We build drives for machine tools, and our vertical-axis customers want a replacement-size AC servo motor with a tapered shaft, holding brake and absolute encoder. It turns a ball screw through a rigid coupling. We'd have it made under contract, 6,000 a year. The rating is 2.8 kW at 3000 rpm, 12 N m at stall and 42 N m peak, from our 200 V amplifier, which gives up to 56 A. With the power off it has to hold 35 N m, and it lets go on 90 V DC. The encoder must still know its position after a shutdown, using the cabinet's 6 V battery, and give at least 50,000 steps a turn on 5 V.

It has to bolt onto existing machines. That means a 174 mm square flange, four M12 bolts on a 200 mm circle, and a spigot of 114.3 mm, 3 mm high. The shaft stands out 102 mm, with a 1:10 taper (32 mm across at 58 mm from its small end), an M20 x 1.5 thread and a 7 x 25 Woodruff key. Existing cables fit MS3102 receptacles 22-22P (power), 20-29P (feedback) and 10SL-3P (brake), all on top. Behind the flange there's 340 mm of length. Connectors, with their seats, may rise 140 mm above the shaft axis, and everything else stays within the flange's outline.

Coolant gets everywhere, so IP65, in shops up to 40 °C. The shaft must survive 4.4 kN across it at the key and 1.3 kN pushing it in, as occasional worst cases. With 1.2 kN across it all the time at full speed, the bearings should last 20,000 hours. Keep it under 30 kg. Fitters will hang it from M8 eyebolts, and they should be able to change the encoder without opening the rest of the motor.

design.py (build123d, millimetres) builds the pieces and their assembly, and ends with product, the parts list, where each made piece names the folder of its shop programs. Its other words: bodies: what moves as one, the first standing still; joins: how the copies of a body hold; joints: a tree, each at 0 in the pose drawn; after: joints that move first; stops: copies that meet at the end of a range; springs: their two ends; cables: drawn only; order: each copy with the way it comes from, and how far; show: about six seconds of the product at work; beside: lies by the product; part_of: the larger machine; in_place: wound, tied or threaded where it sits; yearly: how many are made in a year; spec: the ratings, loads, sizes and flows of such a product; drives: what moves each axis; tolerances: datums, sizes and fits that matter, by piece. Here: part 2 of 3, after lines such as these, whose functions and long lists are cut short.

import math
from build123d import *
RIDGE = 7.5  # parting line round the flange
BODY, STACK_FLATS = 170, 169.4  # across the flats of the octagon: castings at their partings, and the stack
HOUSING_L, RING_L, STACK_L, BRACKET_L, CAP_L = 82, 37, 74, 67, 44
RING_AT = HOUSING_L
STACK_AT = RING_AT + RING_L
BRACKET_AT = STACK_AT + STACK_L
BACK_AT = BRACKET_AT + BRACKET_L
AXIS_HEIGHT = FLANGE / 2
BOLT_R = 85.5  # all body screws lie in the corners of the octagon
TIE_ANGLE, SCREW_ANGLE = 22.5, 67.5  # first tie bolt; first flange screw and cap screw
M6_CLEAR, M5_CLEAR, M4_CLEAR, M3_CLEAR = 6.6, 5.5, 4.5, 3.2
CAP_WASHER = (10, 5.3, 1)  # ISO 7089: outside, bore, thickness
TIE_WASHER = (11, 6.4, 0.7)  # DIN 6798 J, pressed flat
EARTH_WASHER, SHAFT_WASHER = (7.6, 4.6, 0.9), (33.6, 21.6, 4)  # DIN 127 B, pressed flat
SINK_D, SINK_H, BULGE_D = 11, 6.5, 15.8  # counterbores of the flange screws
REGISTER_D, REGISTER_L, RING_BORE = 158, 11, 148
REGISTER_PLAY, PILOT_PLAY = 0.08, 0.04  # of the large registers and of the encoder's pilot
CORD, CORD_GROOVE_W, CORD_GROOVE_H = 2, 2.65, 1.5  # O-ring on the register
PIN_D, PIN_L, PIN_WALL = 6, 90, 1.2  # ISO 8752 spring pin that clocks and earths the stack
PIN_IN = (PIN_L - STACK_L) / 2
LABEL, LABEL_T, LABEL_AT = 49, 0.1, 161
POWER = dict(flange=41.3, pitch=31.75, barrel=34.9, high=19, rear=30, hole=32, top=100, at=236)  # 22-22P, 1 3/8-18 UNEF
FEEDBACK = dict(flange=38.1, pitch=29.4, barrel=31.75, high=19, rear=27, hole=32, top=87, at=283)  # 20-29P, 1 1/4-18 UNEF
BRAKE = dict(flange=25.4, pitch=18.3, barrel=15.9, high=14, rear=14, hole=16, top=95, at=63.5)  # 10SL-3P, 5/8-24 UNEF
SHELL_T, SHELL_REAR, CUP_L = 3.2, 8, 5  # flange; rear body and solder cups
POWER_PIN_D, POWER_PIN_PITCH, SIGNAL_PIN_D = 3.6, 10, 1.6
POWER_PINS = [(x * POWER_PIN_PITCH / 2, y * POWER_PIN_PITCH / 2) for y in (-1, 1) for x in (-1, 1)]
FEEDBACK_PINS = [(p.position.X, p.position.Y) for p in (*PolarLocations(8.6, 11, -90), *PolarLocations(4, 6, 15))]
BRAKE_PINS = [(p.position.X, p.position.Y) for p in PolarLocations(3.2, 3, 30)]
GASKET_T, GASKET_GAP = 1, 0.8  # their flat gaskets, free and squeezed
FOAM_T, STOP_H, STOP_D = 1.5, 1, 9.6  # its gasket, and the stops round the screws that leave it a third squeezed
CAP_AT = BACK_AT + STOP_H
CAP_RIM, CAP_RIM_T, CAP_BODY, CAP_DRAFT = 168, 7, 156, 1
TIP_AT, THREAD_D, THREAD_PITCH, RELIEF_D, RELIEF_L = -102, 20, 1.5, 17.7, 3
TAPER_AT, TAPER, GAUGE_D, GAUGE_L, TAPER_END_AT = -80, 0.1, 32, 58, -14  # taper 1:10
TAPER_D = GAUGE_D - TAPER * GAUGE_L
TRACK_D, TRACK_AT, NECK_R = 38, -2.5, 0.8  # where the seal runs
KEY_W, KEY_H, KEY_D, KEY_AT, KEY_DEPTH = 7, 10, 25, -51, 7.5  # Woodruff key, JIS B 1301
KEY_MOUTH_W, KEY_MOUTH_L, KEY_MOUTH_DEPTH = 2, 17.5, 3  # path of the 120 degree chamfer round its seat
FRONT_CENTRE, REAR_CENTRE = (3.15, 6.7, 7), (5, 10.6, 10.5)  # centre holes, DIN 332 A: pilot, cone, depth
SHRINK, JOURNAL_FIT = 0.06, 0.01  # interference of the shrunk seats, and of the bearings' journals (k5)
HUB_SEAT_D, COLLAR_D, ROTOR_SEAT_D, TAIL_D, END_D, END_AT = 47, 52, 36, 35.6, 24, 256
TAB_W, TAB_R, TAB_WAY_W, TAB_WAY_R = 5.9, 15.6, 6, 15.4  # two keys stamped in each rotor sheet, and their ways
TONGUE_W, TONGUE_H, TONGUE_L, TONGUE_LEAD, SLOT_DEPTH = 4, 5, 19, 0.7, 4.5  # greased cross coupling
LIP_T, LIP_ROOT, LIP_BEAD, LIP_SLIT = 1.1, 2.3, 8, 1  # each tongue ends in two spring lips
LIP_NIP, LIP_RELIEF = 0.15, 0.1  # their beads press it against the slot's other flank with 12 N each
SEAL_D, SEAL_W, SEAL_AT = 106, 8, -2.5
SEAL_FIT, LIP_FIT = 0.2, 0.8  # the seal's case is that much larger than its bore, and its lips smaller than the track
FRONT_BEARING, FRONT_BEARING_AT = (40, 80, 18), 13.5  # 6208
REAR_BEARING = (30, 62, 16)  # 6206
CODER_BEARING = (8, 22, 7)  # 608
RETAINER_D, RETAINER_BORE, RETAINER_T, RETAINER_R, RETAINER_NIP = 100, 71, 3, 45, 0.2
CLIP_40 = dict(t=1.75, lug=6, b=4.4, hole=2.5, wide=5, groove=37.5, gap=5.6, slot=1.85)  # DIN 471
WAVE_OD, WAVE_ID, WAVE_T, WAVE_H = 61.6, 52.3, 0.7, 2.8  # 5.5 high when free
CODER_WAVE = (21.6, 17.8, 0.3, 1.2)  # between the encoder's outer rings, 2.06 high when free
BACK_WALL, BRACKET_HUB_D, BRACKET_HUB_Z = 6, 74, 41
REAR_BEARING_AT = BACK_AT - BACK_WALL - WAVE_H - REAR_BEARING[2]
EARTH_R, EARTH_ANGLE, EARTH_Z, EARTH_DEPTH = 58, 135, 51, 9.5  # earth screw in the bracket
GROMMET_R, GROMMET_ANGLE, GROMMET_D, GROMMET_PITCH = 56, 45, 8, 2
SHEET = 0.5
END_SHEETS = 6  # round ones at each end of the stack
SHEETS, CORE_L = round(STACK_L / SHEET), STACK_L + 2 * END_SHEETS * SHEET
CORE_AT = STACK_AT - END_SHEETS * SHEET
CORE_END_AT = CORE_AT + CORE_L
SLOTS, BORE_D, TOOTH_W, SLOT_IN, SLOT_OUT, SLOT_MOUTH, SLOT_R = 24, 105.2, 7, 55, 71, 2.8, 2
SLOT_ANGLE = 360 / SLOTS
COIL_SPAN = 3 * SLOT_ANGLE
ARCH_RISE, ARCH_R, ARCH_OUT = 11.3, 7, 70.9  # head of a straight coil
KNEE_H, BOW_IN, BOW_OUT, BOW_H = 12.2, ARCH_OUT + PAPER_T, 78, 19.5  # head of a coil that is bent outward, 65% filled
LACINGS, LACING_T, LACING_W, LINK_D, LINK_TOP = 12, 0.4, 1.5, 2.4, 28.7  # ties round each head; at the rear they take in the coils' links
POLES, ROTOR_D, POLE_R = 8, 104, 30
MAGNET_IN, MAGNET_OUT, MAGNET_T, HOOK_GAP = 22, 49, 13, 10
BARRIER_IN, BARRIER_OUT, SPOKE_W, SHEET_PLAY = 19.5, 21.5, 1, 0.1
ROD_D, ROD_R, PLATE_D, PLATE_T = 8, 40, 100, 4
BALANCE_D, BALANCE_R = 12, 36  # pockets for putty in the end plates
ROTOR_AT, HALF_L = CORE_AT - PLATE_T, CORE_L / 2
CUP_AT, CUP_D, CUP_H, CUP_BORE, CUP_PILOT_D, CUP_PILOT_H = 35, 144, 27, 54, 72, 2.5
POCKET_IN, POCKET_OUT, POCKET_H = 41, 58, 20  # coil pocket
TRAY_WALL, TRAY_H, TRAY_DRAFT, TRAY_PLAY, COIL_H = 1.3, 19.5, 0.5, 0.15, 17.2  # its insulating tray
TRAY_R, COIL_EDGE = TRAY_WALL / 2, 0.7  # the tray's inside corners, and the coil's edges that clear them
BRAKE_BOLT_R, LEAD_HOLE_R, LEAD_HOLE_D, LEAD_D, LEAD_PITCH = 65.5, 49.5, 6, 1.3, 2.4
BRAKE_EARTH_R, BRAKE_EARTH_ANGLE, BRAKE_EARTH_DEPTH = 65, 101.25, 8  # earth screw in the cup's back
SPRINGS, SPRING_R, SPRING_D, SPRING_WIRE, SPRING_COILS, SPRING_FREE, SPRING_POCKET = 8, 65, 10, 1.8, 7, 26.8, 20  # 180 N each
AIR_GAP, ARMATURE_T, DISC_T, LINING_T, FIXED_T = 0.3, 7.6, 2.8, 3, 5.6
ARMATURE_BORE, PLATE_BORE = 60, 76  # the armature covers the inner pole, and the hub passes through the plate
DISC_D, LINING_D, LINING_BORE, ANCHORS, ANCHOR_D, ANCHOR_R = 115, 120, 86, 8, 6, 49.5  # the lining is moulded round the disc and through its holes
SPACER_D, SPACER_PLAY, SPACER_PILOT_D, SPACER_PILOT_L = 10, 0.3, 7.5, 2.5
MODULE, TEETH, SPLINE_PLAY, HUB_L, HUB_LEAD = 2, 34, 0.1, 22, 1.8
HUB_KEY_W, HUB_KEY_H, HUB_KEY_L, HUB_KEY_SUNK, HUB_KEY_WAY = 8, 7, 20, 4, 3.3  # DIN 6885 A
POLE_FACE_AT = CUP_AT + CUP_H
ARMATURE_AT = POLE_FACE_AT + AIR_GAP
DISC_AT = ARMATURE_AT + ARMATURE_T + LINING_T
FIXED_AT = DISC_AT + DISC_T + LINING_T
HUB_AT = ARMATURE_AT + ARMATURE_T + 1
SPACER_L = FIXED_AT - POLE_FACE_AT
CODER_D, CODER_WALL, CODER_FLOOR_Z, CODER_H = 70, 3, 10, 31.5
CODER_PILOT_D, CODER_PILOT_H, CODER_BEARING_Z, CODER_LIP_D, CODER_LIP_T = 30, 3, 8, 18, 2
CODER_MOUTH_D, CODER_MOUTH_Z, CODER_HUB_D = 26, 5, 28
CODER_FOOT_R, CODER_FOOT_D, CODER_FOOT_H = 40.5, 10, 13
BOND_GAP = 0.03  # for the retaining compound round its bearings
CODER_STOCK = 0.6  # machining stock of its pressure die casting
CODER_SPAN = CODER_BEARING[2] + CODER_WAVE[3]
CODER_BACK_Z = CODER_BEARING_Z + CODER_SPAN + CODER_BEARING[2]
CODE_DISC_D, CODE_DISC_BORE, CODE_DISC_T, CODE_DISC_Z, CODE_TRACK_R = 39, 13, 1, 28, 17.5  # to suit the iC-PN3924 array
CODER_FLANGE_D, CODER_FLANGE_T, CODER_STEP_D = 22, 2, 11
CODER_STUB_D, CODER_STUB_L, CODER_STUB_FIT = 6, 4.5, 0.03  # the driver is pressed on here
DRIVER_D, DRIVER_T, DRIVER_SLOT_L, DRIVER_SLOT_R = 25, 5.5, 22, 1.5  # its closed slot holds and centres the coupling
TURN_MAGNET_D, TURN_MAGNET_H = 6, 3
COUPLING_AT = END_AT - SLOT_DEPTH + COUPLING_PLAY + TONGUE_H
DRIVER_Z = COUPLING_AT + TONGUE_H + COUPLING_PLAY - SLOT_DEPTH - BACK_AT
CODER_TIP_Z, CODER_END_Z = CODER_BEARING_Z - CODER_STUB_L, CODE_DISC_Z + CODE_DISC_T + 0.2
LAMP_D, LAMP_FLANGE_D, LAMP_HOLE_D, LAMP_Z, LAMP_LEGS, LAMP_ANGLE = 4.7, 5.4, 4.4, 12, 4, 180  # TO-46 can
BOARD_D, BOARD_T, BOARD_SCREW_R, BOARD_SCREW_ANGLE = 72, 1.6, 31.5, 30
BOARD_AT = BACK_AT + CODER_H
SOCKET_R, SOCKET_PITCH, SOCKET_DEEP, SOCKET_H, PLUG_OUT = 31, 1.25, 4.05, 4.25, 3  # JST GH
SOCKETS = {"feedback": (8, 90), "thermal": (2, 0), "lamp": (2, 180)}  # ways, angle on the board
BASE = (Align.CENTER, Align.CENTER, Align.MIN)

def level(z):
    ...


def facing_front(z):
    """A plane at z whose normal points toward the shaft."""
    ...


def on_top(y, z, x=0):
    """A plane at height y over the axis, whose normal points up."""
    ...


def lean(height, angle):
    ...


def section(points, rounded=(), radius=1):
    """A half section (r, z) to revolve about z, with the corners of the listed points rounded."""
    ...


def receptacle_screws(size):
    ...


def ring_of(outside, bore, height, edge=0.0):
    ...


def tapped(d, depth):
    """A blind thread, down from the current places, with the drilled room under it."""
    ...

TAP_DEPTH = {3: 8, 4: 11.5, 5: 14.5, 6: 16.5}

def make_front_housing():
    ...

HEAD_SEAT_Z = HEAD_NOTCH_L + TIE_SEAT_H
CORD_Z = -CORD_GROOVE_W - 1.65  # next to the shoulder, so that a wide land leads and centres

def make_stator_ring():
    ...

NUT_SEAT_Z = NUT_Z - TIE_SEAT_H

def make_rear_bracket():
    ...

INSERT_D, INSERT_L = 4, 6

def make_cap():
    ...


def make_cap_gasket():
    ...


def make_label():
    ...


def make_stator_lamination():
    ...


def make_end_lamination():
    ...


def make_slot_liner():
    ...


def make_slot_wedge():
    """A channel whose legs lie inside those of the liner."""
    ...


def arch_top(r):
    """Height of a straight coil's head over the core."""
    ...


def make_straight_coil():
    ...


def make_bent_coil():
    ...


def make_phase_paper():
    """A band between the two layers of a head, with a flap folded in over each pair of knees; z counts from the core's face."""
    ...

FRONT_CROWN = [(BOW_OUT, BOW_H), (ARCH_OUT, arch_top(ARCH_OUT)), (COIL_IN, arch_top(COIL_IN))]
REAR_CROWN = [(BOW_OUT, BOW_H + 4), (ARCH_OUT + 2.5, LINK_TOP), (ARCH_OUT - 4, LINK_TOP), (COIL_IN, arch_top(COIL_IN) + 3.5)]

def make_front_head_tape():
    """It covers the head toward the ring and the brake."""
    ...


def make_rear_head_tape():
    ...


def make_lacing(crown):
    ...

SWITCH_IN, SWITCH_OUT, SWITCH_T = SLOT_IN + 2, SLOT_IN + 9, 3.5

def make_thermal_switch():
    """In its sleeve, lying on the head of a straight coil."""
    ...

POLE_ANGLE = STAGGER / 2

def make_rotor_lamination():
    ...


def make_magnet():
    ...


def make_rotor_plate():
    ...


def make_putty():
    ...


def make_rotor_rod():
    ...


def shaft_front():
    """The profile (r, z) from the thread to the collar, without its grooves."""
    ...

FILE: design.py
def shaft_rear():
    """The profile from the rear end to the collar."""
    end, race, tail, seat, collar = END_D / 2, (REAR_BEARING[0] + JOURNAL_FIT) / 2, TAIL_D / 2, (ROTOR_SEAT_D + SHRINK) / 2, COLLAR_D / 2
    back, lead = REAR_BEARING_AT + REAR_BEARING[2] + 1, CORE_END_AT + PLATE_T + 1
    return [(end - 0.5, END_AT), (end, END_AT - 0.5), (end, back), (race - 0.7, back), (race, back - 0.7), (race, REAR_BEARING_AT), (tail - 0.3, REAR_BEARING_AT),
            (tail, REAR_BEARING_AT - 0.3), (tail, lead + 3), (seat, lead), (seat, ROTOR_AT), (collar - 0.5, ROTOR_AT), (collar, ROTOR_AT - 0.5)]


def centre_hole(pilot, cone, depth):
    with BuildPart() as hole:
        r = pilot / 2
        revolve(section([(0, 0), (cone / 2, 0), (r, -lean(cone / 2 - r, 60)), (r, -depth + lean(r, 31)), (0, -depth)]), Axis.Z)
    return hole.part


KEY_CROWN = (TAPER_D + TAPER * (KEY_AT - TAPER_AT)) / 2


def make_shaft():
    with BuildPart() as shaft:
        revolve(section([(0, TIP_AT), *shaft_front(), *shaft_rear()[::-1], (0, END_AT)], (8,), NECK_R), Axis.Z)
        with Locations(level(TAPER_AT - RELIEF_L)):
            add(ring_of(THREAD_D + 1, RELIEF_D, RELIEF_L), mode=Mode.SUBTRACT)
        with Locations(level(FRONT_BEARING_AT - CLIP_40["slot"])):
            add(ring_of(FRONT_BEARING[0] + 1, CLIP_40["groove"], CLIP_40["slot"]), mode=Mode.SUBTRACT)
        for end, size in ((facing_front(TIP_AT), FRONT_CENTRE), (level(END_AT), REAR_CENTRE)):
            with Locations(end):
                add(centre_hole(*size), mode=Mode.SUBTRACT)
        # Woodruff seat with its chamfered mouth
        with Locations((0, KEY_CROWN - KEY_DEPTH + KEY_D / 2, KEY_AT)):
            Cylinder(KEY_D / 2, KEY_W, rotation=(0, 90, 0), mode=Mode.SUBTRACT)
        mouth = Plane((0, KEY_CROWN - KEY_MOUTH_DEPTH, KEY_AT), x_dir=(1, 0, 0), z_dir=(0, 1, -TAPER / 2))
        for spread in (0.5, 7):
            with BuildSketch(mouth.offset(lean(spread, 30))), Locations((0, -spread * TAPER / math.sin(math.radians(60)))):
                RectangleRounded(KEY_MOUTH_W + 2 * spread, KEY_MOUTH_L + 2 * spread, spread)
        loft(ruled=True, mode=Mode.SUBTRACT)
        # keyway of the brake hub, the two ways for the rotor sheets' keys, and slot for the coupling
        with BuildSketch(on_top(HUB_SEAT_D / 2 - HUB_KEY_SUNK, HUB_AT + HUB_L / 2)):
            SlotOverall(HUB_KEY_L, HUB_KEY_W, rotation=90)
        extrude(amount=HUB_KEY_H, mode=Mode.SUBTRACT)
        for side in (1, -1):
            with BuildSketch(on_top(side * TAB_WAY_R, (CORE_AT + REAR_BEARING_AT) / 2)):
                SlotCenterToCenter(REAR_BEARING_AT - CORE_AT, TAB_WAY_W, rotation=90)
            extrude(amount=side * TAB_WAY_W, mode=Mode.SUBTRACT)
        with Locations(level(END_AT)):
            Box(TONGUE_W, REAR_BEARING[0] + 2, 2 * SLOT_DEPTH, mode=Mode.SUBTRACT)
    return shaft.part


def make_bearing_retainer():
    with BuildPart() as retainer:
        add(ring_of(RETAINER_D, RETAINER_BORE, RETAINER_T))
        with PolarLocations(RETAINER_R, 4, SCREW_ANGLE):
            Cylinder(M4_CLEAR / 2, RETAINER_T, align=BASE, mode=Mode.SUBTRACT)
    return retainer.part


# ================================================================ brake
def make_brake_cup():
    r, bore, pilot, floor = CUP_D / 2, CUP_BORE / 2, (CUP_PILOT_D - REGISTER_PLAY) / 2, CUP_H - POCKET_H
    with BuildPart() as cup:
        revolve(section([(bore, -CUP_PILOT_H), (pilot - 0.5, -CUP_PILOT_H), (pilot, -CUP_PILOT_H + 0.5), (pilot, 0), (r - 0.5, 0), (r, 0.5), (r, CUP_H - 0.5),
                         (r - 0.5, CUP_H), (POCKET_OUT, CUP_H), (POCKET_OUT, floor), (POCKET_IN, floor), (POCKET_IN, CUP_H), (bore, CUP_H)]), Axis.Z)
        with Locations(level(CUP_H)):
            with PolarLocations(SPRING_R, SPRINGS):
                Hole(SPRING_D / 2 + 0.25, SPRING_POCKET)
            with PolarLocations(BRAKE_BOLT_R, 4, TIE_ANGLE):
                Hole(M5_CLEAR / 2, CUP_H)
            with PolarLocations(BRAKE_BOLT_R, 4, SCREW_ANGLE):
                add(tapped(5, TAP_DEPTH[5]), mode=Mode.SUBTRACT)
                Hole(SPACER_PILOT_D / 2 + 0.05, SPACER_PILOT_L + 0.5)
            with Locations((0, LEAD_HOLE_R)):
                Hole(LEAD_HOLE_D / 2, CUP_H)
        with Locations(facing_front(0)), PolarLocations(BRAKE_EARTH_R, 1, -BRAKE_EARTH_ANGLE):
            add(tapped(4, BRAKE_EARTH_DEPTH), mode=Mode.SUBTRACT)
    return cup.part


BUSH_L = CUP_H - POCKET_H + 0.5


def tray_section(wall):
    """The tray's outside, or drawn in by wall its inside; z counts from the pocket's floor."""
    inner, outer, draft = POCKET_IN + TRAY_PLAY + wall, POCKET_OUT - TRAY_PLAY - wall, lean(TRAY_H - wall, TRAY_DRAFT)
    return section([(inner, TRAY_H), (inner + draft, wall), (outer - draft, wall), (outer, TRAY_H)], (1, 2), TRAY_R + TRAY_WALL - wall)


def make_coil_tray():
    """It parts the coil from the steel, and its bush shuts the lead hole against the resin."""
    bush = LEAD_HOLE_D / 2 - 0.05
    with BuildPart() as tray:
        revolve(tray_section(0), Axis.Z)
        revolve(tray_section(TRAY_WALL), Axis.Z, mode=Mode.SUBTRACT)
        with Locations((0, LEAD_HOLE_R, -BUSH_L)):
            Cone(bush - lean(BUSH_L, 1), bush, BUSH_L, align=BASE)
            with GridLocations(LEAD_PITCH, 0, 2, 1):
                Cone(LEAD_D / 2 + 0.1, LEAD_D / 2, BUSH_L + TRAY_WALL, align=BASE, mode=Mode.SUBTRACT)
    return tray.part


def make_brake_coil():
    room = TRAY_WALL + 3 * TRAY_PLAY
    return ring_of(2 * (POCKET_OUT - room), 2 * (POCKET_IN + room), COIL_H, COIL_EDGE)


def make_coil_resin():
    with BuildPart() as resin:
        revolve(tray_section(TRAY_WALL), Axis.Z)
        with Locations(level(TRAY_WALL)):
            add(make_brake_coil(), mode=Mode.SUBTRACT)
    return resin.part


def brake_plate_outline(bore, count):
    """A ring with open notches: four for the mounting screws and, if count is eight, four between them for the spacers."""
    with BuildSketch() as shape:
        Circle(CUP_D / 2)
        Circle(bore / 2, mode=Mode.SUBTRACT)
        with PolarLocations(BRAKE_BOLT_R + 6, count, TIE_ANGLE):
            SlotCenterToCenter(12, SPACER_D + SPACER_PLAY, mode=Mode.SUBTRACT)
    return shape.sketch


def make_brake_armature():
    with BuildPart() as armature:
        extrude(brake_plate_outline(ARMATURE_BORE, 8), amount=ARMATURE_T)
    return armature.part


def make_brake_plate():
    with BuildPart() as plate:
        extrude(brake_plate_outline(PLATE_BORE, 4), amount=FIXED_T)
        with PolarLocations(BRAKE_BOLT_R, 4, SCREW_ANGLE):
            Cylinder(M5_CLEAR / 2, FIXED_T, align=BASE, mode=Mode.SUBTRACT)
    return plate.part


def spacer_pilot():
    r = SPACER_PILOT_D / 2
    return [(r - 0.3, -SPACER_PILOT_L), (r, -SPACER_PILOT_L + 0.3), (r, 0), (SPACER_D / 2, 0)]


def make_brake_spacer():
    with BuildPart() as spacer:
        revolve(section([(M5_CLEAR / 2, -SPACER_PILOT_L), *spacer_pilot(), (SPACER_D / 2, SPACER_L), (M5_CLEAR / 2, SPACER_L)]), Axis.Z)
    return spacer.part


def make_brake_spring():
    return ring_of(SPRING_D, SPRING_D - 2 * SPRING_WIRE, SPRING_POCKET + AIR_GAP)


def spline(root, tip, play=0.0):
    """Involute teeth of 20 degrees between two radii, thicker by play, with a tooth on x."""
    pitch = MODULE * TEETH / 2
    base = pitch * math.cos(math.radians(20))
    involute = lambda r: math.tan(a := math.acos(min(base / r, 1))) - a
    half = lambda r: math.pi / 2 / TEETH + play / 2 / pitch + involute(pitch) - involute(r)
    spot = lambda r, a: (r * math.cos(a), r * math.sin(a))
    with BuildSketch() as shape:
        with BuildLine():
            for k in range(TEETH):
                a, step = 2 * math.pi * k / TEETH, 2 * math.pi / TEETH
                for side in (-1, 1):
                    ThreePointArc(*[spot(r, a + side * half(r)) for r in (root, pitch, tip)])
                ThreePointArc(spot(tip, a - half(tip)), spot(tip, a), spot(tip, a + half(tip)))
                ThreePointArc(spot(root, a + half(root)), spot(root, a + step / 2), spot(root, a + step - half(root)))
        make_face()
    return shape.sketch


SPLINE_R = MODULE * TEETH / 2
DISC_BORE = 2 * (SPLINE_R - 0.8 * MODULE)


def disc_spline():
    return spline(DISC_BORE / 2, SPLINE_R + 1.2 * MODULE, SPLINE_PLAY)


def make_brake_hub():
    with BuildPart() as hub:
        extrude(spline(SPLINE_R - 1.25 * MODULE, SPLINE_R + MODULE), amount=HUB_L)
        root, tip, bore = SPLINE_R - 1.25 * MODULE, SPLINE_R + MODULE, HUB_SEAT_D / 2
        # the front is coned down to the teeth's roots, so that it centres the disc as it enters
        revolve(section([(bore + 0.7, 0), (root - 0.1, 0), (tip + 0.1, HUB_LEAD), (tip + 0.1, HUB_L - 1.6), (tip - 1.5, HUB_L), (bore + 0.7, HUB_L),
                         (bore, HUB_L - 0.7), (bore, 0.7)]), Axis.Z, mode=Mode.INTERSECT)
        Box(bore + HUB_KEY_WAY, HUB_KEY_W, HUB_L, align=(Align.MIN, Align.CENTER, Align.MIN), mode=Mode.SUBTRACT)
    return hub.part


def make_brake_disc():
    with BuildPart() as disc:
        with BuildSketch():
            Circle(DISC_D / 2)
            add(disc_spline(), mode=Mode.SUBTRACT)
            with PolarLocations(ANCHOR_R, ANCHORS):
                Circle(ANCHOR_D / 2, mode=Mode.SUBTRACT)
        extrude(amount=DISC_T)
    return disc.part


def make_brake_lining(stock=0.0):
    """Both facings in one, about the disc; stock is left on their faces."""
    high, inner, outer = LINING_T + stock, LINING_BORE / 2, LINING_D / 2
    draft = lean(high, 1.5)
    with BuildPart() as lining:
        revolve(section([(inner + draft, -high), (outer - draft, -high), (outer, 0), (outer - lean(DISC_T + high, 1.5), DISC_T + high), (inner + draft, DISC_T + high),
                         (inner, DISC_T), (inner, 0)]), Axis.Z)
        add(make_brake_disc(), mode=Mode.SUBTRACT)
    return lining.part


# ================================================================ pulse coder
def coder_housing_casting():
    r, hub, race, lip = CODER_D / 2, CODER_PILOT_D / 2 + CODER_STOCK, CODER_BEARING[1] / 2 - CODER_STOCK, CODER_LIP_D / 2 - CODER_STOCK
    tip, floor, rim, crown = -CODER_PILOT_H - CODER_STOCK, CODER_FLOOR_Z + CODER_WALL, CODER_H + CODER_STOCK, CODER_BACK_Z + CODER_LIP_T
    mouth, step = CODER_MOUTH_D / 2 - CODER_STOCK, CODER_MOUTH_Z - CODER_STOCK
    with BuildPart() as casting:
        revolve(section([(mouth + 0.1, tip), (hub - 0.1, tip), (hub + 0.3, CODER_FLOOR_Z), (r, CODER_FLOOR_Z), (r - 0.3, rim), (r - CODER_WALL + 0.3, rim),
                         (r - CODER_WALL - 0.3, floor), (CODER_HUB_D / 2, floor), (CODER_HUB_D / 2 - 0.5, crown), (lip - 0.2, crown), (lip, CODER_BACK_Z - CODER_STOCK),
                         (race - 0.5, CODER_BACK_Z - CODER_STOCK), (race + 0.1, step), (mouth - 0.2, step)], (2, 6, 7), 1.2), Axis.Z)
        foot = CODER_FOOT_D / 2
        with BuildSketch(level(CODER_FLOOR_Z)):
            with PolarLocations(CODER_FOOT_R - 3, 4, TIE_ANGLE):
                SlotCenterToCenter(6, CODER_FOOT_D)
        extrude(amount=CODER_FOOT_H - CODER_FLOOR_Z, taper=3)
        with Locations(facing_front(CODER_FLOOR_Z)), PolarLocations(CODER_FOOT_R, 4, -TIE_ANGLE):
            Cone(foot - 0.2, foot - 0.6, CODER_FLOOR_Z + CODER_STOCK, align=BASE)
        with Locations(level(floor - 1)):
            with PolarLocations(BOARD_SCREW_R - 0.3, 3, BOARD_SCREW_ANGLE):
                Cone(3.7, 3.2, rim - floor + 1, align=BASE)
    return casting.part


def coder_bore():
    mouth, race, lip = CODER_MOUTH_D / 2, (CODER_BEARING[1] + BOND_GAP) / 2, CODER_LIP_D / 2
    return [(mouth + 0.3, -CODER_PILOT_H), (mouth, -CODER_PILOT_H + 0.3), (mouth, CODER_MOUTH_Z), (race + 0.5, CODER_MOUTH_Z), (race, CODER_MOUTH_Z + 0.5),
            (race, CODER_BACK_Z), (lip, CODER_BACK_Z), (lip, CODER_BACK_Z + CODER_LIP_T + 1)]


def coder_pilot():
    r = (CODER_PILOT_D - PILOT_PLAY) / 2
    return [(r - 0.5, -CODER_PILOT_H), (r, -CODER_PILOT_H + 0.5), (r, 0)]


def make_coder_housing():
    with BuildPart() as housing:
        add(coder_housing_casting())
        revolve(section([(0, -CODER_PILOT_H - 2), (CODER_D, -CODER_PILOT_H - 2), (CODER_D, 0), *coder_pilot()[::-1], *coder_bore(), (0, coder_bore()[-1][1])]),
                Axis.Z, mode=Mode.SUBTRACT)
        split(bisect_by=level(CODER_H), keep=Keep.BOTTOM)
        with Locations(level(CODER_FOOT_H)):
            with PolarLocations(CODER_FOOT_R, 4, TIE_ANGLE):
                Hole(M4_CLEAR / 2, CODER_FOOT_H + 1)
        with Locations(level(LAMP_Z)), PolarLocations(CODE_TRACK_R, 1, LAMP_ANGLE):
            Cylinder(LAMP_FLANGE_D / 2 + 0.05, CODER_WALL, align=BASE, mode=Mode.SUBTRACT)
            Hole(LAMP_HOLE_D / 2, CODER_WALL + 1)
        with Locations(level(CODER_H)), PolarLocations(BOARD_SCREW_R, 3, BOARD_SCREW_ANGLE):
            add(tapped(3, TAP_DEPTH[3] + 2), mode=Mode.SUBTRACT)
    return housing.part


def coder_shaft_front():
    stub, r, step, flange, back = CODER_STUB_D / 2, CODER_BEARING[0] / 2, CODER_STEP_D / 2, CODER_FLANGE_D / 2, CODE_DISC_Z - CODER_FLANGE_T
    return [(stub - 0.3, CODER_TIP_Z), (stub, CODER_TIP_Z + 0.3), (stub, CODER_BEARING_Z), (r - 0.3, CODER_BEARING_Z), (r, CODER_BEARING_Z + 0.3), (r, CODER_BACK_Z),
            (step, CODER_BACK_Z), (step, back), (flange, back), (flange, CODE_DISC_Z)]


def make_coder_shaft():
    pilot = CODE_DISC_BORE / 2 - 0.03
    with BuildPart() as shaft:
        revolve(section([(0, CODER_TIP_Z), *coder_shaft_front(), (pilot, CODE_DISC_Z), (pilot, CODER_END_Z - 0.3), (pilot - 0.3, CODER_END_Z), (0, CODER_END_Z)]), Axis.Z)
        with Locations(level(CODER_END_Z)):
            Hole(TURN_MAGNET_D / 2 + 0.05, TURN_MAGNET_H)
    return shaft.part


def driver_back():
    """The profile (r, z) from the face that bears on the inner ring."""
    hub, r, back = CODER_STEP_D / 2, DRIVER_D / 2, DRIVER_Z + DRIVER_T
    return [(hub - 0.3, CODER_BEARING_Z), (hub, CODER_BEARING_Z - 0.3), (hub, back), (r - 0.3, back), (r, back - 0.3)]


def make_coder_driver():
    bore = (CODER_STUB_D - CODER_STUB_FIT) / 2
    with BuildPart() as driver:
        revolve(section([(bore, DRIVER_Z), (bore, CODER_BEARING_Z), *driver_back(), (DRIVER_D / 2, DRIVER_Z)]), Axis.Z)
        with BuildSketch(level(DRIVER_Z)):
            RectangleRounded(DRIVER_SLOT_L, TONGUE_W, DRIVER_SLOT_R)
        extrude(amount=SLOT_DEPTH, mode=Mode.SUBTRACT)
    return driver.part


def sprung_flank():
    """The flank (x, y) of a tongue that carries the lips: relieved in the middle, and proud at their beads."""
    half = [(LIP_BEAD - 2, TONGUE_W / 2 - LIP_RELIEF), (LIP_BEAD, TONGUE_W / 2 + LIP_NIP), (TONGUE_L, TONGUE_W / 2 + LIP_NIP)]
    return [*[(-x, y) for x, y in half[::-1]], *half]


def tongue(stock):
    """Along x, on z = 0, with a lead-in; stock is left on its flanks."""
    half, slit = TONGUE_W / 2, TONGUE_W / 2 - LIP_RELIEF - LIP_T - LIP_SLIT / 2
    with BuildPart() as bar:
        with BuildSketch(Plane.YZ):
            flank = [(half + LIP_NIP + 0.3, 0), (half + LIP_NIP + 0.2, TONGUE_H - 2 * TONGUE_LEAD), (half - TONGUE_LEAD + LIP_NIP, TONGUE_H)]
            Polygon(*flank, *[(LIP_NIP - y, z) for y, z in flank[::-1]], align=None)
        extrude(amount=TONGUE_L / 2, both=True)
        Cone(TONGUE_L / 2, TONGUE_L / 2 - lean(TONGUE_H, 2), TONGUE_H, rotation=(0, 0, 90), align=BASE, mode=Mode.INTERSECT)
        with BuildSketch(), GridLocations(2 * LIP_ROOT + TONGUE_L, 0, 2, 1), Locations((0, slit)):
            SlotOverall(TONGUE_L, LIP_SLIT)
        extrude(amount=TONGUE_H, taper=-0.6, mode=Mode.SUBTRACT)
        if not stock:
            with BuildSketch():
                Polygon((-TONGUE_L, -half), (TONGUE_L, -half), *sprung_flank()[::-1], align=None)
            extrude(amount=TONGUE_H, mode=Mode.INTERSECT)
    return bar.part


def make_coupling(stock=False):
    """Two crossed tongues, which meet on z = 0 and are cored where they cross."""
    with BuildPart() as coupling:
        add(tongue(stock))
        with Locations(Plane((0, 0, 0), x_dir=(0, 1, 0), z_dir=(0, 0, -1))):
            add(tongue(stock))
        with Locations(level(0), facing_front(0)):
            Cone(0.7, 0.8, TONGUE_H, align=BASE, mode=Mode.SUBTRACT)
    return coupling.part


def make_code_disc():
    return ring_of(CODE_DISC_D, CODE_DISC_BORE, CODE_DISC_T)


def make_coder_board():
    with BuildPart() as board:
        with BuildSketch():
            Circle(BOARD_D / 2)
            with PolarLocations(BOARD_SCREW_R, 3, BOARD_SCREW_ANGLE):
                Circle(M3_CLEAR / 2, mode=Mode.SUBTRACT)
        extrude(amount=BOARD_T)
    return board.part


# ================================================================ bought parts
def make_receptacle(size, pins, pin_d):
    """Shell and insert, with the underside of the flange on z = 0 and the key toward +y."""
    barrel, top = size["barrel"] / 2, SHELL_T + size["high"]
    with BuildPart() as shell:
        with BuildSketch():
            RectangleRounded(size["flange"], size["flange"], 3.6)
            with receptacle_screws(size):
                Circle(M3_CLEAR / 2, mode=Mode.SUBTRACT)
        extrude(amount=SHELL_T)
        chamfer(shell.faces().sort_by(Axis.Z)[-1].outer_wire().edges(), 0.4)
        mouth = barrel - (2.2 if barrel > 10 else 1.7)
        revolve(section([(0, -SHELL_REAR), (size["rear"] / 2, -SHELL_REAR), (size["rear"] / 2, 1), (barrel - 1, 1), (barrel - 1, SHELL_T + 2.5), (barrel, SHELL_T + 3.5),
                         (barrel, top - 1), (barrel - 1, top), (mouth, top), (mouth, SHELL_T + 2), (0, SHELL_T + 2)]), Axis.Z)
        with Locations((0, mouth - 0.3, SHELL_T)):
            Box(1.6, 1.8, size["high"] - 1.5, align=BASE)
        with Locations(*pins):
            Cylinder(pin_d / 2, 4 * SHELL_REAR, mode=Mode.SUBTRACT)
        if size is BRAKE:  # a dimple in its flange
            with Locations((-size["pitch"] / 2 - 1, 0, SHELL_T)):
                Hole(0.9, 0.5)
    return shell.part


def make_contact(d, size):
    with BuildPart() as pin:
        with Locations(level(-SHELL_REAR - CUP_L)):
            Cylinder(d / 2, SHELL_REAR + CUP_L + SHELL_T + size["high"] - 4, align=BASE)
        fillet(pin.edges().sort_by(Axis.Z)[-1], d * 0.45)
    return pin.part


def make_flange_gasket(size):
    with BuildPart() as gasket:
        with BuildSketch():
            RectangleRounded(size["flange"], size["flange"], 3.6)
            Circle(size["hole"] / 2, mode=Mode.SUBTRACT)
            with receptacle_screws(size):
                Circle(M3_CLEAR / 2, mode=Mode.SUBTRACT)
        extrude(amount=GASKET_T)
    return gasket.part


def make_shaft_seal():
    """Steel case with a pressed bead, rubber lips and a garter spring."""
    r, lip = (SEAL_D + SEAL_FIT) / 2, (TRACK_D - LIP_FIT) / 2
    with BuildPart() as seal:
        revolve(section([(r - 0.6, 0), (r, 0.6), (r, SEAL_W), (r - 2, SEAL_W), (r - 2, 2), (45, 2), (43, 4), (38, 4), (36, 2), (28.5, 2), (27.5, 5.4), (lip + 4, 5.4),
                         (lip + 4, 7.6), (lip + 1.4, 7.9), (lip, 6.8), (lip + 1.5, 4.9), (lip, 4.2), (lip, 3.7), (lip + 2, 2.6), (lip + 3, 3.4), (26, 3.4), (27, 0),
                         (36.5, 0), (39, 2.2), (42, 2.2), (44.5, 0)], (21, 22, 23, 24, 25), 1), Axis.Z)
        with BuildSketch():
            for radius, count in ((48, 12), (31.5, 8)):
                with PolarLocations(radius, count, 10), GridLocations(0, 2.6, 1, 2):
                    Rectangle(2, 1.4)
        extrude(amount=0.5, mode=Mode.SUBTRACT)
    return seal.part


def ball_track(size, play=0.0):
    bore, outside, width = size
    with BuildPart() as track:
        with Locations(level(width / 2)):
            Torus((bore + outside) / 4, 0.15 * (outside - bore) + play)
    return track.part


def make_inner_ring(size):
    bore, outside, width = size
    with BuildPart() as ring:
        add(ring_of(bore + 0.32 * (outside - bore), bore, width))
        add(ball_track(size, 0.02), mode=Mode.SUBTRACT)
    return ring.part


def make_outer_ring(size):
    """With its balls and seals."""
    bore, outside, width = size
    r, inner, land = outside / 2, bore / 2 + 0.16 * (outside - bore) + 0.1, outside / 2 - 0.14 * (outside - bore)
    with BuildPart() as ring:
        revolve(section([(inner, 0.3), (land, 0.3), (land, 0), (r, 0), (r, width), (land, width), (land, width - 0.3), (inner, width - 0.3)], (3, 4), outside / 75), Axis.Z)
        add(ball_track(size))
    return ring.part


def make_circlip(size):
    inner, across = size["groove"] / 2, (size["gap"] + size["wide"]) / 2
    with BuildPart() as clip:
        with BuildSketch():
            with Locations((0, 0.2 * size["b"])):
                Circle(inner + 0.8 * size["b"])
            with Locations((-across, -0.6 * inner), (across, -0.6 * inner)):
                Rectangle(size["wide"], inner + size["lug"], align=(Align.CENTER, Align.MAX))
            Circle(inner + size["lug"], mode=Mode.INTERSECT)
            Circle(inner, mode=Mode.SUBTRACT)
            Rectangle(size["gap"], inner + 2 * size["lug"], align=(Align.CENTER, Align.MAX), mode=Mode.SUBTRACT)
            down = math.sqrt((inner + size["lug"] - size["hole"]) ** 2 - across**2)
            with Locations((-across, -down), (across, -down)):
                Circle(size["hole"] / 2, mode=Mode.SUBTRACT)
        extrude(amount=size["t"])
    return clip.part


def make_wave_washer(outside, bore, thick, high):
    wave, turns = (high - thick) / 2, [math.radians(10 * k) for k in range(36)]
    edges = [Edge.make_spline([(d / 2 * math.cos(a), d / 2 * math.sin(a), wave + wave * math.cos(3 * a)) for a in turns], periodic=True) for d in (bore, outside)]
    with BuildPart() as washer:
        extrude(Face.make_surface_from_curves(*edges), amount=thick, dir=(0, 0, 1))
    return washer.part


def make_toothed_washer(outside, bore, high):
    with BuildPart() as washer:
        add(ring_of(outside, bore, high))
        with PolarLocations(bore / 2, 9):
            Box(2.4, 0.4, high, align=BASE, mode=Mode.SUBTRACT)
    return washer.part

def make_spring_pin():
    with BuildPart() as pin:
        Cylinder(PIN_D / 2, PIN_L, align=BASE)
        chamfer(pin.edges().filter_by(GeomType.CIRCLE), PIN_WALL / 2)
        Cylinder(PIN_D / 2 - PIN_WALL, PIN_L, align=BASE, mode=Mode.SUBTRACT)
        Box(PIN_D, 0.7, PIN_L, align=(Align.MIN, Align.CENTER, Align.MIN), mode=Mode.SUBTRACT)
    return pin.part


def make_o_ring():
    with BuildPart() as ring:
        Torus(REGISTER_D / 2 - CORD_GROOVE_H + CORD / 2, CORD / 2)
    return ring.part


def make_cap_screw(d, length):
    head, key = {4: (7, 3), 5: (8.5, 4), 6: (10, 5)}[d]
    with BuildPart() as screw:
        revolve(section([(0, -length), (0.39 * d, -length), (d / 2, -length + 0.11 * d), (d / 2, 0), (head / 2, 0), (head / 2, 0.9 * d), (0.45 * head, d), (0, d)]), Axis.Z)
        with BuildSketch(level(d)):
            RegularPolygon(key / 2, 6, major_radius=False)
        extrude(amount=-0.55 * d, mode=Mode.SUBTRACT)
    return screw.part


def make_pan_screw(d, length):
    head, high = {3: (5.6, 2.4), 4: (8, 3.1)}[d]
    with BuildPart() as screw:
        revolve(section([(0, -length), (0.38 * d, -length), (d / 2, -length + 0.12 * d), (d / 2, 0), (head / 2, 0), (head / 2, high), (0, high)], (5,), 0.55 * high), Axis.Z)
        with BuildSketch(level(high)):
            Rectangle(0.55 * head, 0.22 * d)
            Rectangle(0.22 * d, 0.55 * head)
        extrude(amount=-0.6 * high, mode=Mode.SUBTRACT)
    return screw.part


def make_nut(d, flats, high):
    corner, edge, mouth = flats / math.sqrt(3), 0.062 * flats, 0.04 * d
    with BuildPart() as nut:
        with BuildSketch():
            RegularPolygon(flats / 2, 6, major_radius=False)
        extrude(amount=high)
        revolve(section([(d / 2, mouth), (d / 2 + mouth, 0), (flats / 2, 0), (corner + 0.01, edge), (corner + 0.01, high - edge), (flats / 2, high), (d / 2 + mouth, high),
                         (d / 2, high - mouth)]), Axis.Z, mode=Mode.INTERSECT)
    return nut.part


def make_lock_washer(outside, bore, high):
    with BuildPart() as washer:
        add(ring_of(outside, bore, high, high / 10))
        with Locations(Location((outside / 2, 0, high / 2), (30, 0, 0))):
            Box(outside / 2, 0.3 * high, 4 * high, mode=Mode.SUBTRACT)
    return washer.part


def make_woodruff_key():
    with BuildPart() as key:
        with BuildSketch():
            with Locations((0, KEY_H - KEY_D / 2)):
                Circle(KEY_D / 2)
            Rectangle(KEY_D - 1, KEY_D, align=(Align.CENTER, Align.MIN), mode=Mode.INTERSECT)
        extrude(amount=KEY_W)
        chamfer(key.edges().group_by(Axis.Z)[0] + key.edges().group_by(Axis.Z)[-1], 0.3)
    return key.part


def make_hub_key():
    with BuildPart() as key:
        with BuildSketch():
            SlotOverall(HUB_KEY_L, HUB_KEY_W)
        extrude(amount=HUB_KEY_H)
        chamfer(key.edges().group_by(Axis.Z)[0] + key.edges().group_by(Axis.Z)[-1], 0.3)
    return key.part


def make_round(d, length, edge):
    with BuildPart() as pin:
        Cylinder(d / 2, length, align=BASE)
        chamfer(pin.edges().filter_by(GeomType.CIRCLE), edge)
    return pin.part


def make_insert():
    with BuildPart() as insert:
        with Locations(level(-INSERT_L)):
            add(ring_of(INSERT_D, 3, INSERT_L))
    return insert.part


def make_grommet():
    """It closes on the two leads of the thermal switch."""
    r = GROMMET_D / 2
    with BuildPart() as grommet:
        revolve(section([(0, -1.5), (r - 0.5, -1.5), (r + 0.5, 0), (r, 0), (r, BACK_WALL), (r + 1.5, BACK_WALL), (r + 1.5, BACK_WALL + 1.5), (0, BACK_WALL + 1.5)],
                        (6,), 1), Axis.Z)
        with GridLocations(GROMMET_PITCH, 0, 2, 1):
            Hole(SWITCH_LEAD_D / 2)
    return grommet.part


SWITCH_LEAD_D = 1
TERMINAL_T, EARTH_TERMINAL, BRAKE_TERMINAL = 0.8, (14, 2.4), (12, 1.6)  # reach, and radius of the barrel


def make_terminal(reach, barrel):
    with BuildPart() as terminal:
        with BuildSketch():
            Circle(4.25)
            Rectangle(8, 1.4 * barrel, align=(Align.MIN, Align.CENTER))
            Circle(2.15, mode=Mode.SUBTRACT)
        extrude(amount=TERMINAL_T)
        with BuildSketch(Plane.YZ.offset(7)):
            with Locations((0, barrel)):
                Circle(barrel)
                Circle(barrel - TERMINAL_T, mode=Mode.SUBTRACT)
        extrude(amount=reach - 7)
    return terminal.part


def make_lamp():
    with BuildPart() as lamp:
        revolve(section([(0, 0), (LAMP_FLANGE_D / 2, 0), (LAMP_FLANGE_D / 2, 0.5), (LAMP_D / 2, 0.5), (LAMP_D / 2, 6), (0, 6)], (4,), 2), Axis.Z)
        with GridLocations(2.5, 0, 2, 1):
            Box(0.45, 0.45, LAMP_LEGS, align=(Align.CENTER, Align.CENTER, Align.MAX))
    return lamp.part


def plug_width(ways):
    return SOCKET_PITCH * (ways + 1)


def make_socket(ways):
    """Side entry; the mouth lies on x = 0 and opens toward +x, with a keyway in its roof."""
    toward = (Align.MAX, Align.CENTER, Align.MIN)
    with BuildPart() as socket:
        Box(SOCKET_DEEP, plug_width(ways) + 2, SOCKET_H, align=toward)
        with Locations(level(0.6)):
            Box(SOCKET_DEEP - 1, plug_width(ways), 2.6, align=toward, mode=Mode.SUBTRACT)
            Box(SOCKET_DEEP - 1, 1.5, 3.1, align=toward, mode=Mode.SUBTRACT)
    return socket.part


def make_plug(ways):
    with BuildPart() as plug:
        with Locations((1 - SOCKET_DEEP, 0, 0.6)):
            Box(SOCKET_DEEP - 1 + PLUG_OUT, plug_width(ways), 2.6, align=(Align.MIN, Align.CENTER, Align.MIN))
            Box(SOCKET_DEEP - 1 + PLUG_OUT, 1.5, 3.1, align=(Align.MIN, Align.CENTER, Align.MIN))
    return plug.part


# ================================================================ places
LIE = 0.5
UPRIGHT = Pos(0, RIDGE) * Rot(-LIE, 0, 0) * Pos(0, -RIDGE, AXIS_HEIGHT)  # on the axis at the flange face, y toward the cap
MOTOR = UPRIGHT * Location(Plane((0, 0, 0), x_dir=(-1, 0, 0), z_dir=(0, 1, 0)))
FLIP = Rot(180, 0, 0)
TO_TOP = Rot(-90, 0, 0)
MID_AT = STACK_AT + STACK_L / 2
SWITCH_ANGLE = 2 * SLOT_ANGLE


def at(station, angle=0, r=0):
    return MOTOR * Rot(0, 0, angle) * Pos(r, 0, station)


def around(station, r, count, first=0):
    return [at(station, first + 360 * k / count, r) for k in range(count)]


FRONT_HEAD, REAR_HEAD = at(CORE_AT, COIL_SPAN) * FLIP, at(CORE_END_AT)
HALVES, HALF_SHEETS = ((CORE_AT, POLE_ANGLE), (CORE_AT + HALF_L, -POLE_ANGLE)), round(HALF_L / SHEET)


def seat(size, up=0):
    return UPRIGHT * Pos(0, size["at"], size["top"] + up)


def on_board(name):
    return at(BOARD_AT + BOARD_T, SOCKETS[name][1], SOCKET_R)


if __name__ == "__main__":
    stack_sheet, end_sheet, rotor_sheet, liner, wedge = make_stator_lamination(), make_end_lamination(), make_rotor_lamination(), make_slot_liner(), make_slot_wedge()
    straight_coil, bent_coil, phase_paper = make_straight_coil(), make_bent_coil(), make_phase_paper()
    front_lacing, rear_lacing = make_lacing(FRONT_CROWN), make_lacing(REAR_CROWN)
    magnet, rod, rotor_plate, putty = make_magnet(), make_rotor_rod(), make_rotor_plate(), make_putty()
    spring, spacer, insert = make_brake_spring(), make_brake_spacer(), make_insert()
    coder_inner, coder_outer = make_inner_ring(CODER_BEARING), make_outer_ring(CODER_BEARING)
    power_pin, feedback_pin, brake_pin = make_contact(POWER_PIN_D, POWER), make_contact(SIGNAL_PIN_D, FEEDBACK), make_contact(SIGNAL_PIN_D, BRAKE)
    flange_screw, tie_bolt, tie_nut, brake_screw = make_cap_screw(6, 90), make_cap_screw(6, 160), make_nut(6, 10, 5.2), make_cap_screw(5, 35)
    cap_screw, retainer_screw, coder_screw, small_screw = make_cap_screw(5, 20), make_cap_screw(4, 12), make_cap_screw(4, 20), make_pan_screw(3, 10)
    small_socket, small_plug, tie_washer, cap_washer = make_socket(2), make_plug(2), make_toothed_washer(*TIE_WASHER), ring_of(*CAP_WASHER)
    earth_washer, earth_screw = make_lock_washer(*EARTH_WASHER), make_pan_screw(4, 8)
    head_seat, nut_seat = RING_AT + HEAD_SEAT_Z - TIE_WASHER[2], BRACKET_AT + NUT_SEAT_Z
    earths = [at(BRACKET_AT + EARTH_Z, EARTH_ANGLE, EARTH_R) * FLIP, at(CUP_AT, BRAKE_EARTH_ANGLE, BRAKE_EARTH_R) * FLIP]
    assembly = Compound(children=[
        at(0) * make_front_housing(),  # Front housing-1
        at(RING_AT) * make_stator_ring(),  # Stator ring-1
        at(BRACKET_AT) * make_rear_bracket(),  # Rear bracket-1
        at(CAP_AT) * make_cap(),  # Cap-1
        at((BACK_AT + CAP_AT - FOAM_T) / 2) * make_cap_gasket(),  # Cap gasket-1
        at(RING_AT + CORD_Z + CORD_GROOVE_W / 2) * make_o_ring(),  # Register O-ring-1
        UPRIGHT * Pos(0, LABEL_AT, STACK_FLATS / 2) * make_label(),  # Rating label-1
        *[p * FLIP * flange_screw for p in around(SINK_H, BOLT_R, 4, SCREW_ANGLE)],  # Flange screw
        *[p * FLIP * tie_bolt for p in around(head_seat, BOLT_R, 4, TIE_ANGLE)],  # Tie bolt
        *[p * tie_washer for s in (head_seat, nut_seat) for p in around(s, BOLT_R, 4, TIE_ANGLE)],  # Tie washer
        *[p * tie_nut for p in around(nut_seat + TIE_WASHER[2], BOLT_R, 4, TIE_ANGLE)],  # Tie nut
        *[p * cap_washer for p in around(CAP_AT + CAP_RIM_T, BOLT_R, 4, SCREW_ANGLE)],  # Cap washer
        *[p * cap_screw for p in around(CAP_AT + CAP_RIM_T + CAP_WASHER[2], BOLT_R, 4, SCREW_ANGLE)],  # Cap screw
        at(STACK_AT - PIN_IN, SCREW_ANGLE, BOLT_R) * make_spring_pin(),  # Stack pin-1
        *[at(STACK_AT + k * SHEET) * stack_sheet for k in range(SHEETS)],  # Stator lamination
        *[at(s + k * SHEET) * end_sheet for s in (CORE_AT, BRACKET_AT) for k in range(END_SHEETS)],  # End lamination
        *[p * liner for p in around(MID_AT, 0, SLOTS)],  # Slot liner
        *[p * wedge for p in around(MID_AT, 0, SLOTS)],  # Slot wedge
        *[p * bent_coil for p in around(MID_AT, 0, SLOTS // 4, COIL_SPAN / 2)],  # Bent stator coil
        *[p * straight_coil for p in around(MID_AT, 0, SLOTS // 4, COIL_SPAN / 2 + 2 * SLOT_ANGLE)],  # Straight stator coil
        *[p * phase_paper for p in (FRONT_HEAD, REAR_HEAD)],  # Phase paper
        FRONT_HEAD * make_front_head_tape(),  # Front head tape-1
        REAR_HEAD * make_rear_head_tape(),  # Rear head tape-1
        *[FRONT_HEAD * p * front_lacing for p in PolarLocations(0, LACINGS, SLOT_ANGLE / 2)],  # Front lacing
        *[REAR_HEAD * p * rear_lacing for p in PolarLocations(0, LACINGS, SLOT_ANGLE / 2)],  # Rear lacing
        at(MID_AT, SWITCH_ANGLE) * make_thermal_switch(),  # Thermal switch-1
        at(0) * make_shaft(),  # Shaft-1
        *[at(CORE_AT + k * SHEET) * (Pos() if k < HALF_SHEETS else Pos(0, 0, SHEET) * FLIP) * rotor_sheet for k in range(2 * HALF_SHEETS)],  # Rotor lamination
        *[p * magnet for s, turn in HALVES for p in around(s + SHEET_PLAY, (MAGNET_IN + MAGNET_OUT) / 2, POLES, turn + 180 / POLES)],  # Rotor magnet
        *[p * rod for p in around(ROTOR_AT, ROD_R, POLES)],  # Rotor rod
        *[at(s) * rotor_plate for s in (ROTOR_AT, CORE_END_AT)],  # Rotor end plate
        *[at(s, 180 / POLES, BALANCE_R) * putty for s in (ROTOR_AT, CORE_END_AT)],  # Balancing putty
        at(SEAL_AT) * make_shaft_seal(),  # Shaft seal-1
        at(FRONT_BEARING_AT) * make_inner_ring(FRONT_BEARING),  # Front bearing inner ring-1
        at(FRONT_BEARING_AT) * make_outer_ring(FRONT_BEARING),  # Front bearing outer ring-1
        at(FRONT_BEARING_AT - CLIP_40["t"]) * make_circlip(CLIP_40),  # Shaft circlip-1
        at(FRONT_BEARING_AT - RETAINER_T) * make_bearing_retainer(),  # Bearing retainer-1
        *[p * FLIP * retainer_screw for p in around(FRONT_BEARING_AT - RETAINER_T, RETAINER_R, 4, SCREW_ANGLE)],  # Retainer screw, thread lock
        at(REAR_BEARING_AT) * make_inner_ring(REAR_BEARING),  # Rear bearing inner ring-1
        at(REAR_BEARING_AT) * make_outer_ring(REAR_BEARING),  # Rear bearing outer ring-1
        at(REAR_BEARING_AT + REAR_BEARING[2]) * make_wave_washer(WAVE_OD, WAVE_ID, WAVE_T, WAVE_H),  # Wave washer-1
        at(CUP_AT) * make_brake_cup(),  # Brake cup-1
        at(POLE_FACE_AT - POCKET_H) * make_coil_tray(),  # Coil tray-1
        at(POLE_FACE_AT - POCKET_H + TRAY_WALL) * make_brake_coil(),  # Brake coil-1
        at(POLE_FACE_AT - POCKET_H) * make_coil_resin(),  # Potting resin-1
        *[p * spring for p in around(POLE_FACE_AT - SPRING_POCKET, SPRING_R, SPRINGS)],  # Brake spring
        *[p * spacer for p in around(POLE_FACE_AT, BRAKE_BOLT_R, 4, SCREW_ANGLE)],  # Brake spacer
        at(ARMATURE_AT) * make_brake_armature(),  # Brake armature-1
        at(DISC_AT, 90) * make_brake_disc(),  # Brake disc-1
        at(DISC_AT, 90) * make_brake_lining(),  # Brake lining-1
        at(FIXED_AT) * make_brake_plate(),  # Brake plate-1
        *[p * brake_screw for p in around(FIXED_AT + FIXED_T, BRAKE_BOLT_R, 4, SCREW_ANGLE) + around(POLE_FACE_AT, BRAKE_BOLT_R, 4, TIE_ANGLE)],  # Brake screw
        at(HUB_AT, 90) * make_brake_hub(),  # Brake hub-1
        at(HUB_AT + HUB_L / 2) * Pos(0, HUB_SEAT_D / 2 - HUB_KEY_SUNK) * TO_TOP * Rot(0, 0, 90) * make_hub_key(),  # Hub key-1
        at(COUPLING_AT) * make_coupling(),  # Cross coupling-1
        at(BACK_AT) * make_coder_housing(),  # Encoder housing-1
        at(BACK_AT) * make_coder_shaft(),  # Encoder shaft-1
        *[at(BACK_AT + CODER_BEARING_Z + k * CODER_SPAN) * coder_inner for k in range(2)],  # Encoder bearing inner ring
        *[at(BACK_AT + CODER_BEARING_Z + k * CODER_SPAN) * coder_outer for k in range(2)],  # Encoder bearing outer ring
        at(BACK_AT + CODER_BEARING_Z + CODER_BEARING[2]) * make_wave_washer(*CODER_WAVE),  # Encoder wave washer-1
        at(BACK_AT) * make_coder_driver(),  # Encoder driver-1
        at(BACK_AT + CODE_DISC_Z) * make_code_disc(),  # Encoder code disc-1
        at(BACK_AT + CODER_END_Z - TURN_MAGNET_H) * make_round(TURN_MAGNET_D, TURN_MAGNET_H, 0.2),  # Turn counter magnet-1
        at(BACK_AT + LAMP_Z, LAMP_ANGLE, CODE_TRACK_R) * Rot(0, 0, 90) * make_lamp(),  # Encoder LED-1
        at(BOARD_AT) * make_coder_board(),  # Encoder board-1
        *[p * small_screw for p in around(BOARD_AT + BOARD_T, BOARD_SCREW_R, 3, BOARD_SCREW_ANGLE)],  # Board screw
        *[p * coder_screw for p in around(BACK_AT + CODER_FOOT_H, CODER_FOOT_R, 4, TIE_ANGLE)],  # Encoder screw
        on_board("feedback") * make_socket(8),  # Harness socket-1
        on_board("feedback") * make_plug(8),  # Harness plug-1
        *[on_board(name) * small_socket for name in ("thermal", "lamp")],  # Two-way socket
        *[on_board(name) * small_plug for name in ("thermal", "lamp")],  # Two-way plug
        at(BACK_AT - BACK_WALL, GROMMET_ANGLE, GROMMET_R) * make_grommet(),  # Grommet-1
        earths[0] * Rot(0, 0, -90) * make_terminal(*EARTH_TERMINAL),  # Earth terminal-1
        earths[1] * Rot(0, 0, 180) * make_terminal(*BRAKE_TERMINAL),  # Brake earth terminal-1
        *[p * Pos(0, 0, TERMINAL_T) * earth_washer for p in earths],  # Earth washer
        *[p * Pos(0, 0, TERMINAL_T + EARTH_WASHER[2]) * earth_screw for p in earths],  # Earth screw
        seat(POWER, GASKET_GAP) * make_receptacle(POWER, POWER_PINS, POWER_PIN_D),  # Power receptacle-1
        seat(FEEDBACK, GASKET_GAP) * make_receptacle(FEEDBACK, FEEDBACK_PINS, SIGNAL_PIN_D),  # Feedback receptacle-1
        seat(BRAKE, GASKET_GAP) * make_receptacle(BRAKE, BRAKE_PINS, SIGNAL_PIN_D),  # Brake receptacle-1
        *[seat(POWER, GASKET_GAP) * Pos(*p) * power_pin for p in POWER_PINS],  # Power contact
        *[seat(FEEDBACK, GASKET_GAP) * Pos(*p) * feedback_pin for p in FEEDBACK_PINS],  # Feedback contact
        *[seat(BRAKE, GASKET_GAP) * Pos(*p) * brake_pin for p in BRAKE_PINS],  # Brake contact
        seat(POWER, (GASKET_GAP - GASKET_T) / 2) * make_flange_gasket(POWER),  # Power gasket-1
        seat(FEEDBACK, (GASKET_GAP - GASKET_T) / 2) * make_flange_gasket(FEEDBACK),  # Feedback gasket-1
        seat(BRAKE, (GASKET_GAP - GASKET_T) / 2) * make_flange_gasket(BRAKE),  # Brake gasket-1
        *[seat(size, GASKET_GAP + SHELL_T) * p * small_screw for size in (POWER, FEEDBACK, BRAKE) for p in receptacle_screws(size)],  # Receptacle screw
        *[seat(FEEDBACK) * p * insert for p in receptacle_screws(FEEDBACK)],  # Cap insert
        Pos(-94, -37.5) * Rot(0, 0, 22) * make_nut(THREAD_D, 30, 16),  # Shaft nut-1
        Pos(-52, -32) * Rot(0, 0, -18) * make_lock_washer(*SHAFT_WASHER),  # Lock washer-1
        Pos(-72, -68.5) * make_woodruff_key(),  # Woodruff key-1
    ])


# ================================================================ product
FRONT, REAR, ABOVE = [[round(v, 7) for v in (Rot(-LIE, 0, 0) * Pos(*way)).position] for way in ((0, -1, 0), (0, 1, 0), (0, 0, 1))]


def on_axis(station):
    return [round(v, 4) for v in at(station).position]


def copies(name, count, first=1):
    return [f"{name}-{k}" for k in range(first, first + count)]


def made(name, material, finish, **more):
    return {name: {"folder": name.lower().replace(" ", "_"), "material": material, "finish": finish, **more}}


def bought(name, what, material=None, finish=None, grams=None, **more):
    return {name: {"bought": what, **{k: v for k, v in dict(material=material, finish=finish, grams=grams).items() if v}, **more}}


def fit(d, z, size, position=None, ra=1.6):
    """A round seat on a piece's axis."""
    return {"at": [0, 0, z], "d": round(d, 3), "size": size, "ra": ra, **({"position": position} if position else {})}


def flat(point, within):
    """A plane face, from the first datum."""
    return {"at": [round(v, 3) for v in point], "place": within}


def pin_seat(z):
    return {"at": [round(v, 3) for v in (Rot(0, 0, SCREW_ANGLE) * Pos(BOLT_R, 0, z)).position], "d": PIN_D, "size": "H12", "position": 0.1}


def toleranced(datums, *features):
    return {"general": "ISO 2768-mK", "datums": [list(point) for point in datums], "features": list(features)}


def spot(station, angle, r, way=None):
    """A cable's point; way is (outward, round the axis, toward the cap)."""
    place = at(station, angle, r)
    point = [round(v, 2) for v in place.position]
    return ["stator", point, [round(v, 3) for v in (place * Pos(*way)).position - place.position]] if way else ["stator", point]


def cup_of(size, pin, down=0):
    """Where a lead leaves the solder cup of a contact."""
    return ["stator", [round(v, 2) for v in (seat(size, GASKET_GAP - SHELL_REAR - CUP_L - down) * Pos(*pin)).position], ABOVE]


def from_plug(name, k, out=0):
    ways, angle = SOCKETS[name]
    place = on_board(name) * Pos(PLUG_OUT + out, (k - (ways - 1) / 2) * SOCKET_PITCH, 1.9)
    return ["stator", [round(v, 2) for v in place.position], [round(v, 3) for v in (place * Pos(1, 0, 0)).position - place.position]]


def cable(d, finish, *points):
    return {"d": d, "finish": finish, "through": list(points)}


def put(names, way, travel, **more):
    return {"put": [names] if isinstance(names, str) else names, "from": way, "travel": travel, **more}


def one_by_one(names, way, travel):
    return [put(name, way, travel) for name in names]


def coil_end(k, side, way):
    """Where the wire enters (side -1) or leaves (side 1) coil k at its rear head: station, angle, radius and direction."""
    angle = COIL_SPAN / 2 + 2 * SLOT_ANGLE * k + side * 9
    if k % 2:
        return CORE_END_AT + arch_top(ARCH_OUT - 4), angle, ARCH_OUT - 3, (0, 0, way)
    return CORE_END_AT + BOW_H, angle, (BOW_IN + BOW_OUT) / 2, (0, 0, way)


def coil_link(a, b, side):
    """Sleeved wire from the end of coil a to coil b, laid on the rear head under the lacing; those from the straight coils cross over the others."""
    (s0, a0, r0, _), (s1, a1, r1, _) = coil_end(a, 1, 1), coil_end(b, side, -1)
    heights, way = (27.5, 27.3, 25.5) if a % 2 else (23, 25, 25.1), math.copysign(1, a1 - a0)
    laid = [spot(CORE_END_AT + h, a0 + (a1 - a0) * t, r0 + (r1 - r0) * t, (0, way, 0)) for h, t in zip(heights, (0.29, 0.5, 0.71))]
    return cable(LINK_D, "white silicone", spot(s0 + LINK_D / 4, a0, r0, (0, way, 0.3)), *laid, spot(s1 + LINK_D / 4, a1, r1, (0, way, -0.3)))


def beside_axis(station, angle, r, aside, way):
    point = spot(station, angle, r, way)
    point[1] = [round(v, 2) for v in (at(station, angle, r) * Pos(0, aside)).position]
    return point


def reverse(point):
    return [*point[:2], [-v for v in point[2]]]


def power_drop(k, rise):
    """The start of a lead, from contact k of the power receptacle down into the bracket."""
    return reverse(cup_of(POWER, POWER_PINS[k])), beside_axis(BRACKET_AT + rise, 90, 57, POWER_PINS[k][0], INWARD)


def harness_wire(k, pin):
    r, rear, front = 53 - (k - 3.5) * SOCKET_PITCH, BOARD_AT + 5, BOARD_AT - 15
    return cable(0.9, "grey silicone", from_plug("feedback", k), spot(rear, 115, r, ONWARD), spot(rear, 150, r, ONWARD), spot((rear + front) / 2, 162, r, FORWARD),
                 spot(front, 150, r, HOMEWARD), spot(front + 2, 115, r + 3, HOMEWARD), cup_of(FEEDBACK, pin))


OUTWARD, INWARD, BACKWARD, FORWARD, ONWARD, HOMEWARD = (1, 0, 0), (-1, 0, 0), (0, 0, 1), (0, 0, -1), (0, 1, 0), (0, -1, 0)
HEAD_AT = CORE_END_AT + arch_top(SLOT_IN + 6) + SWITCH_T / 2  # middle of the thermal switch
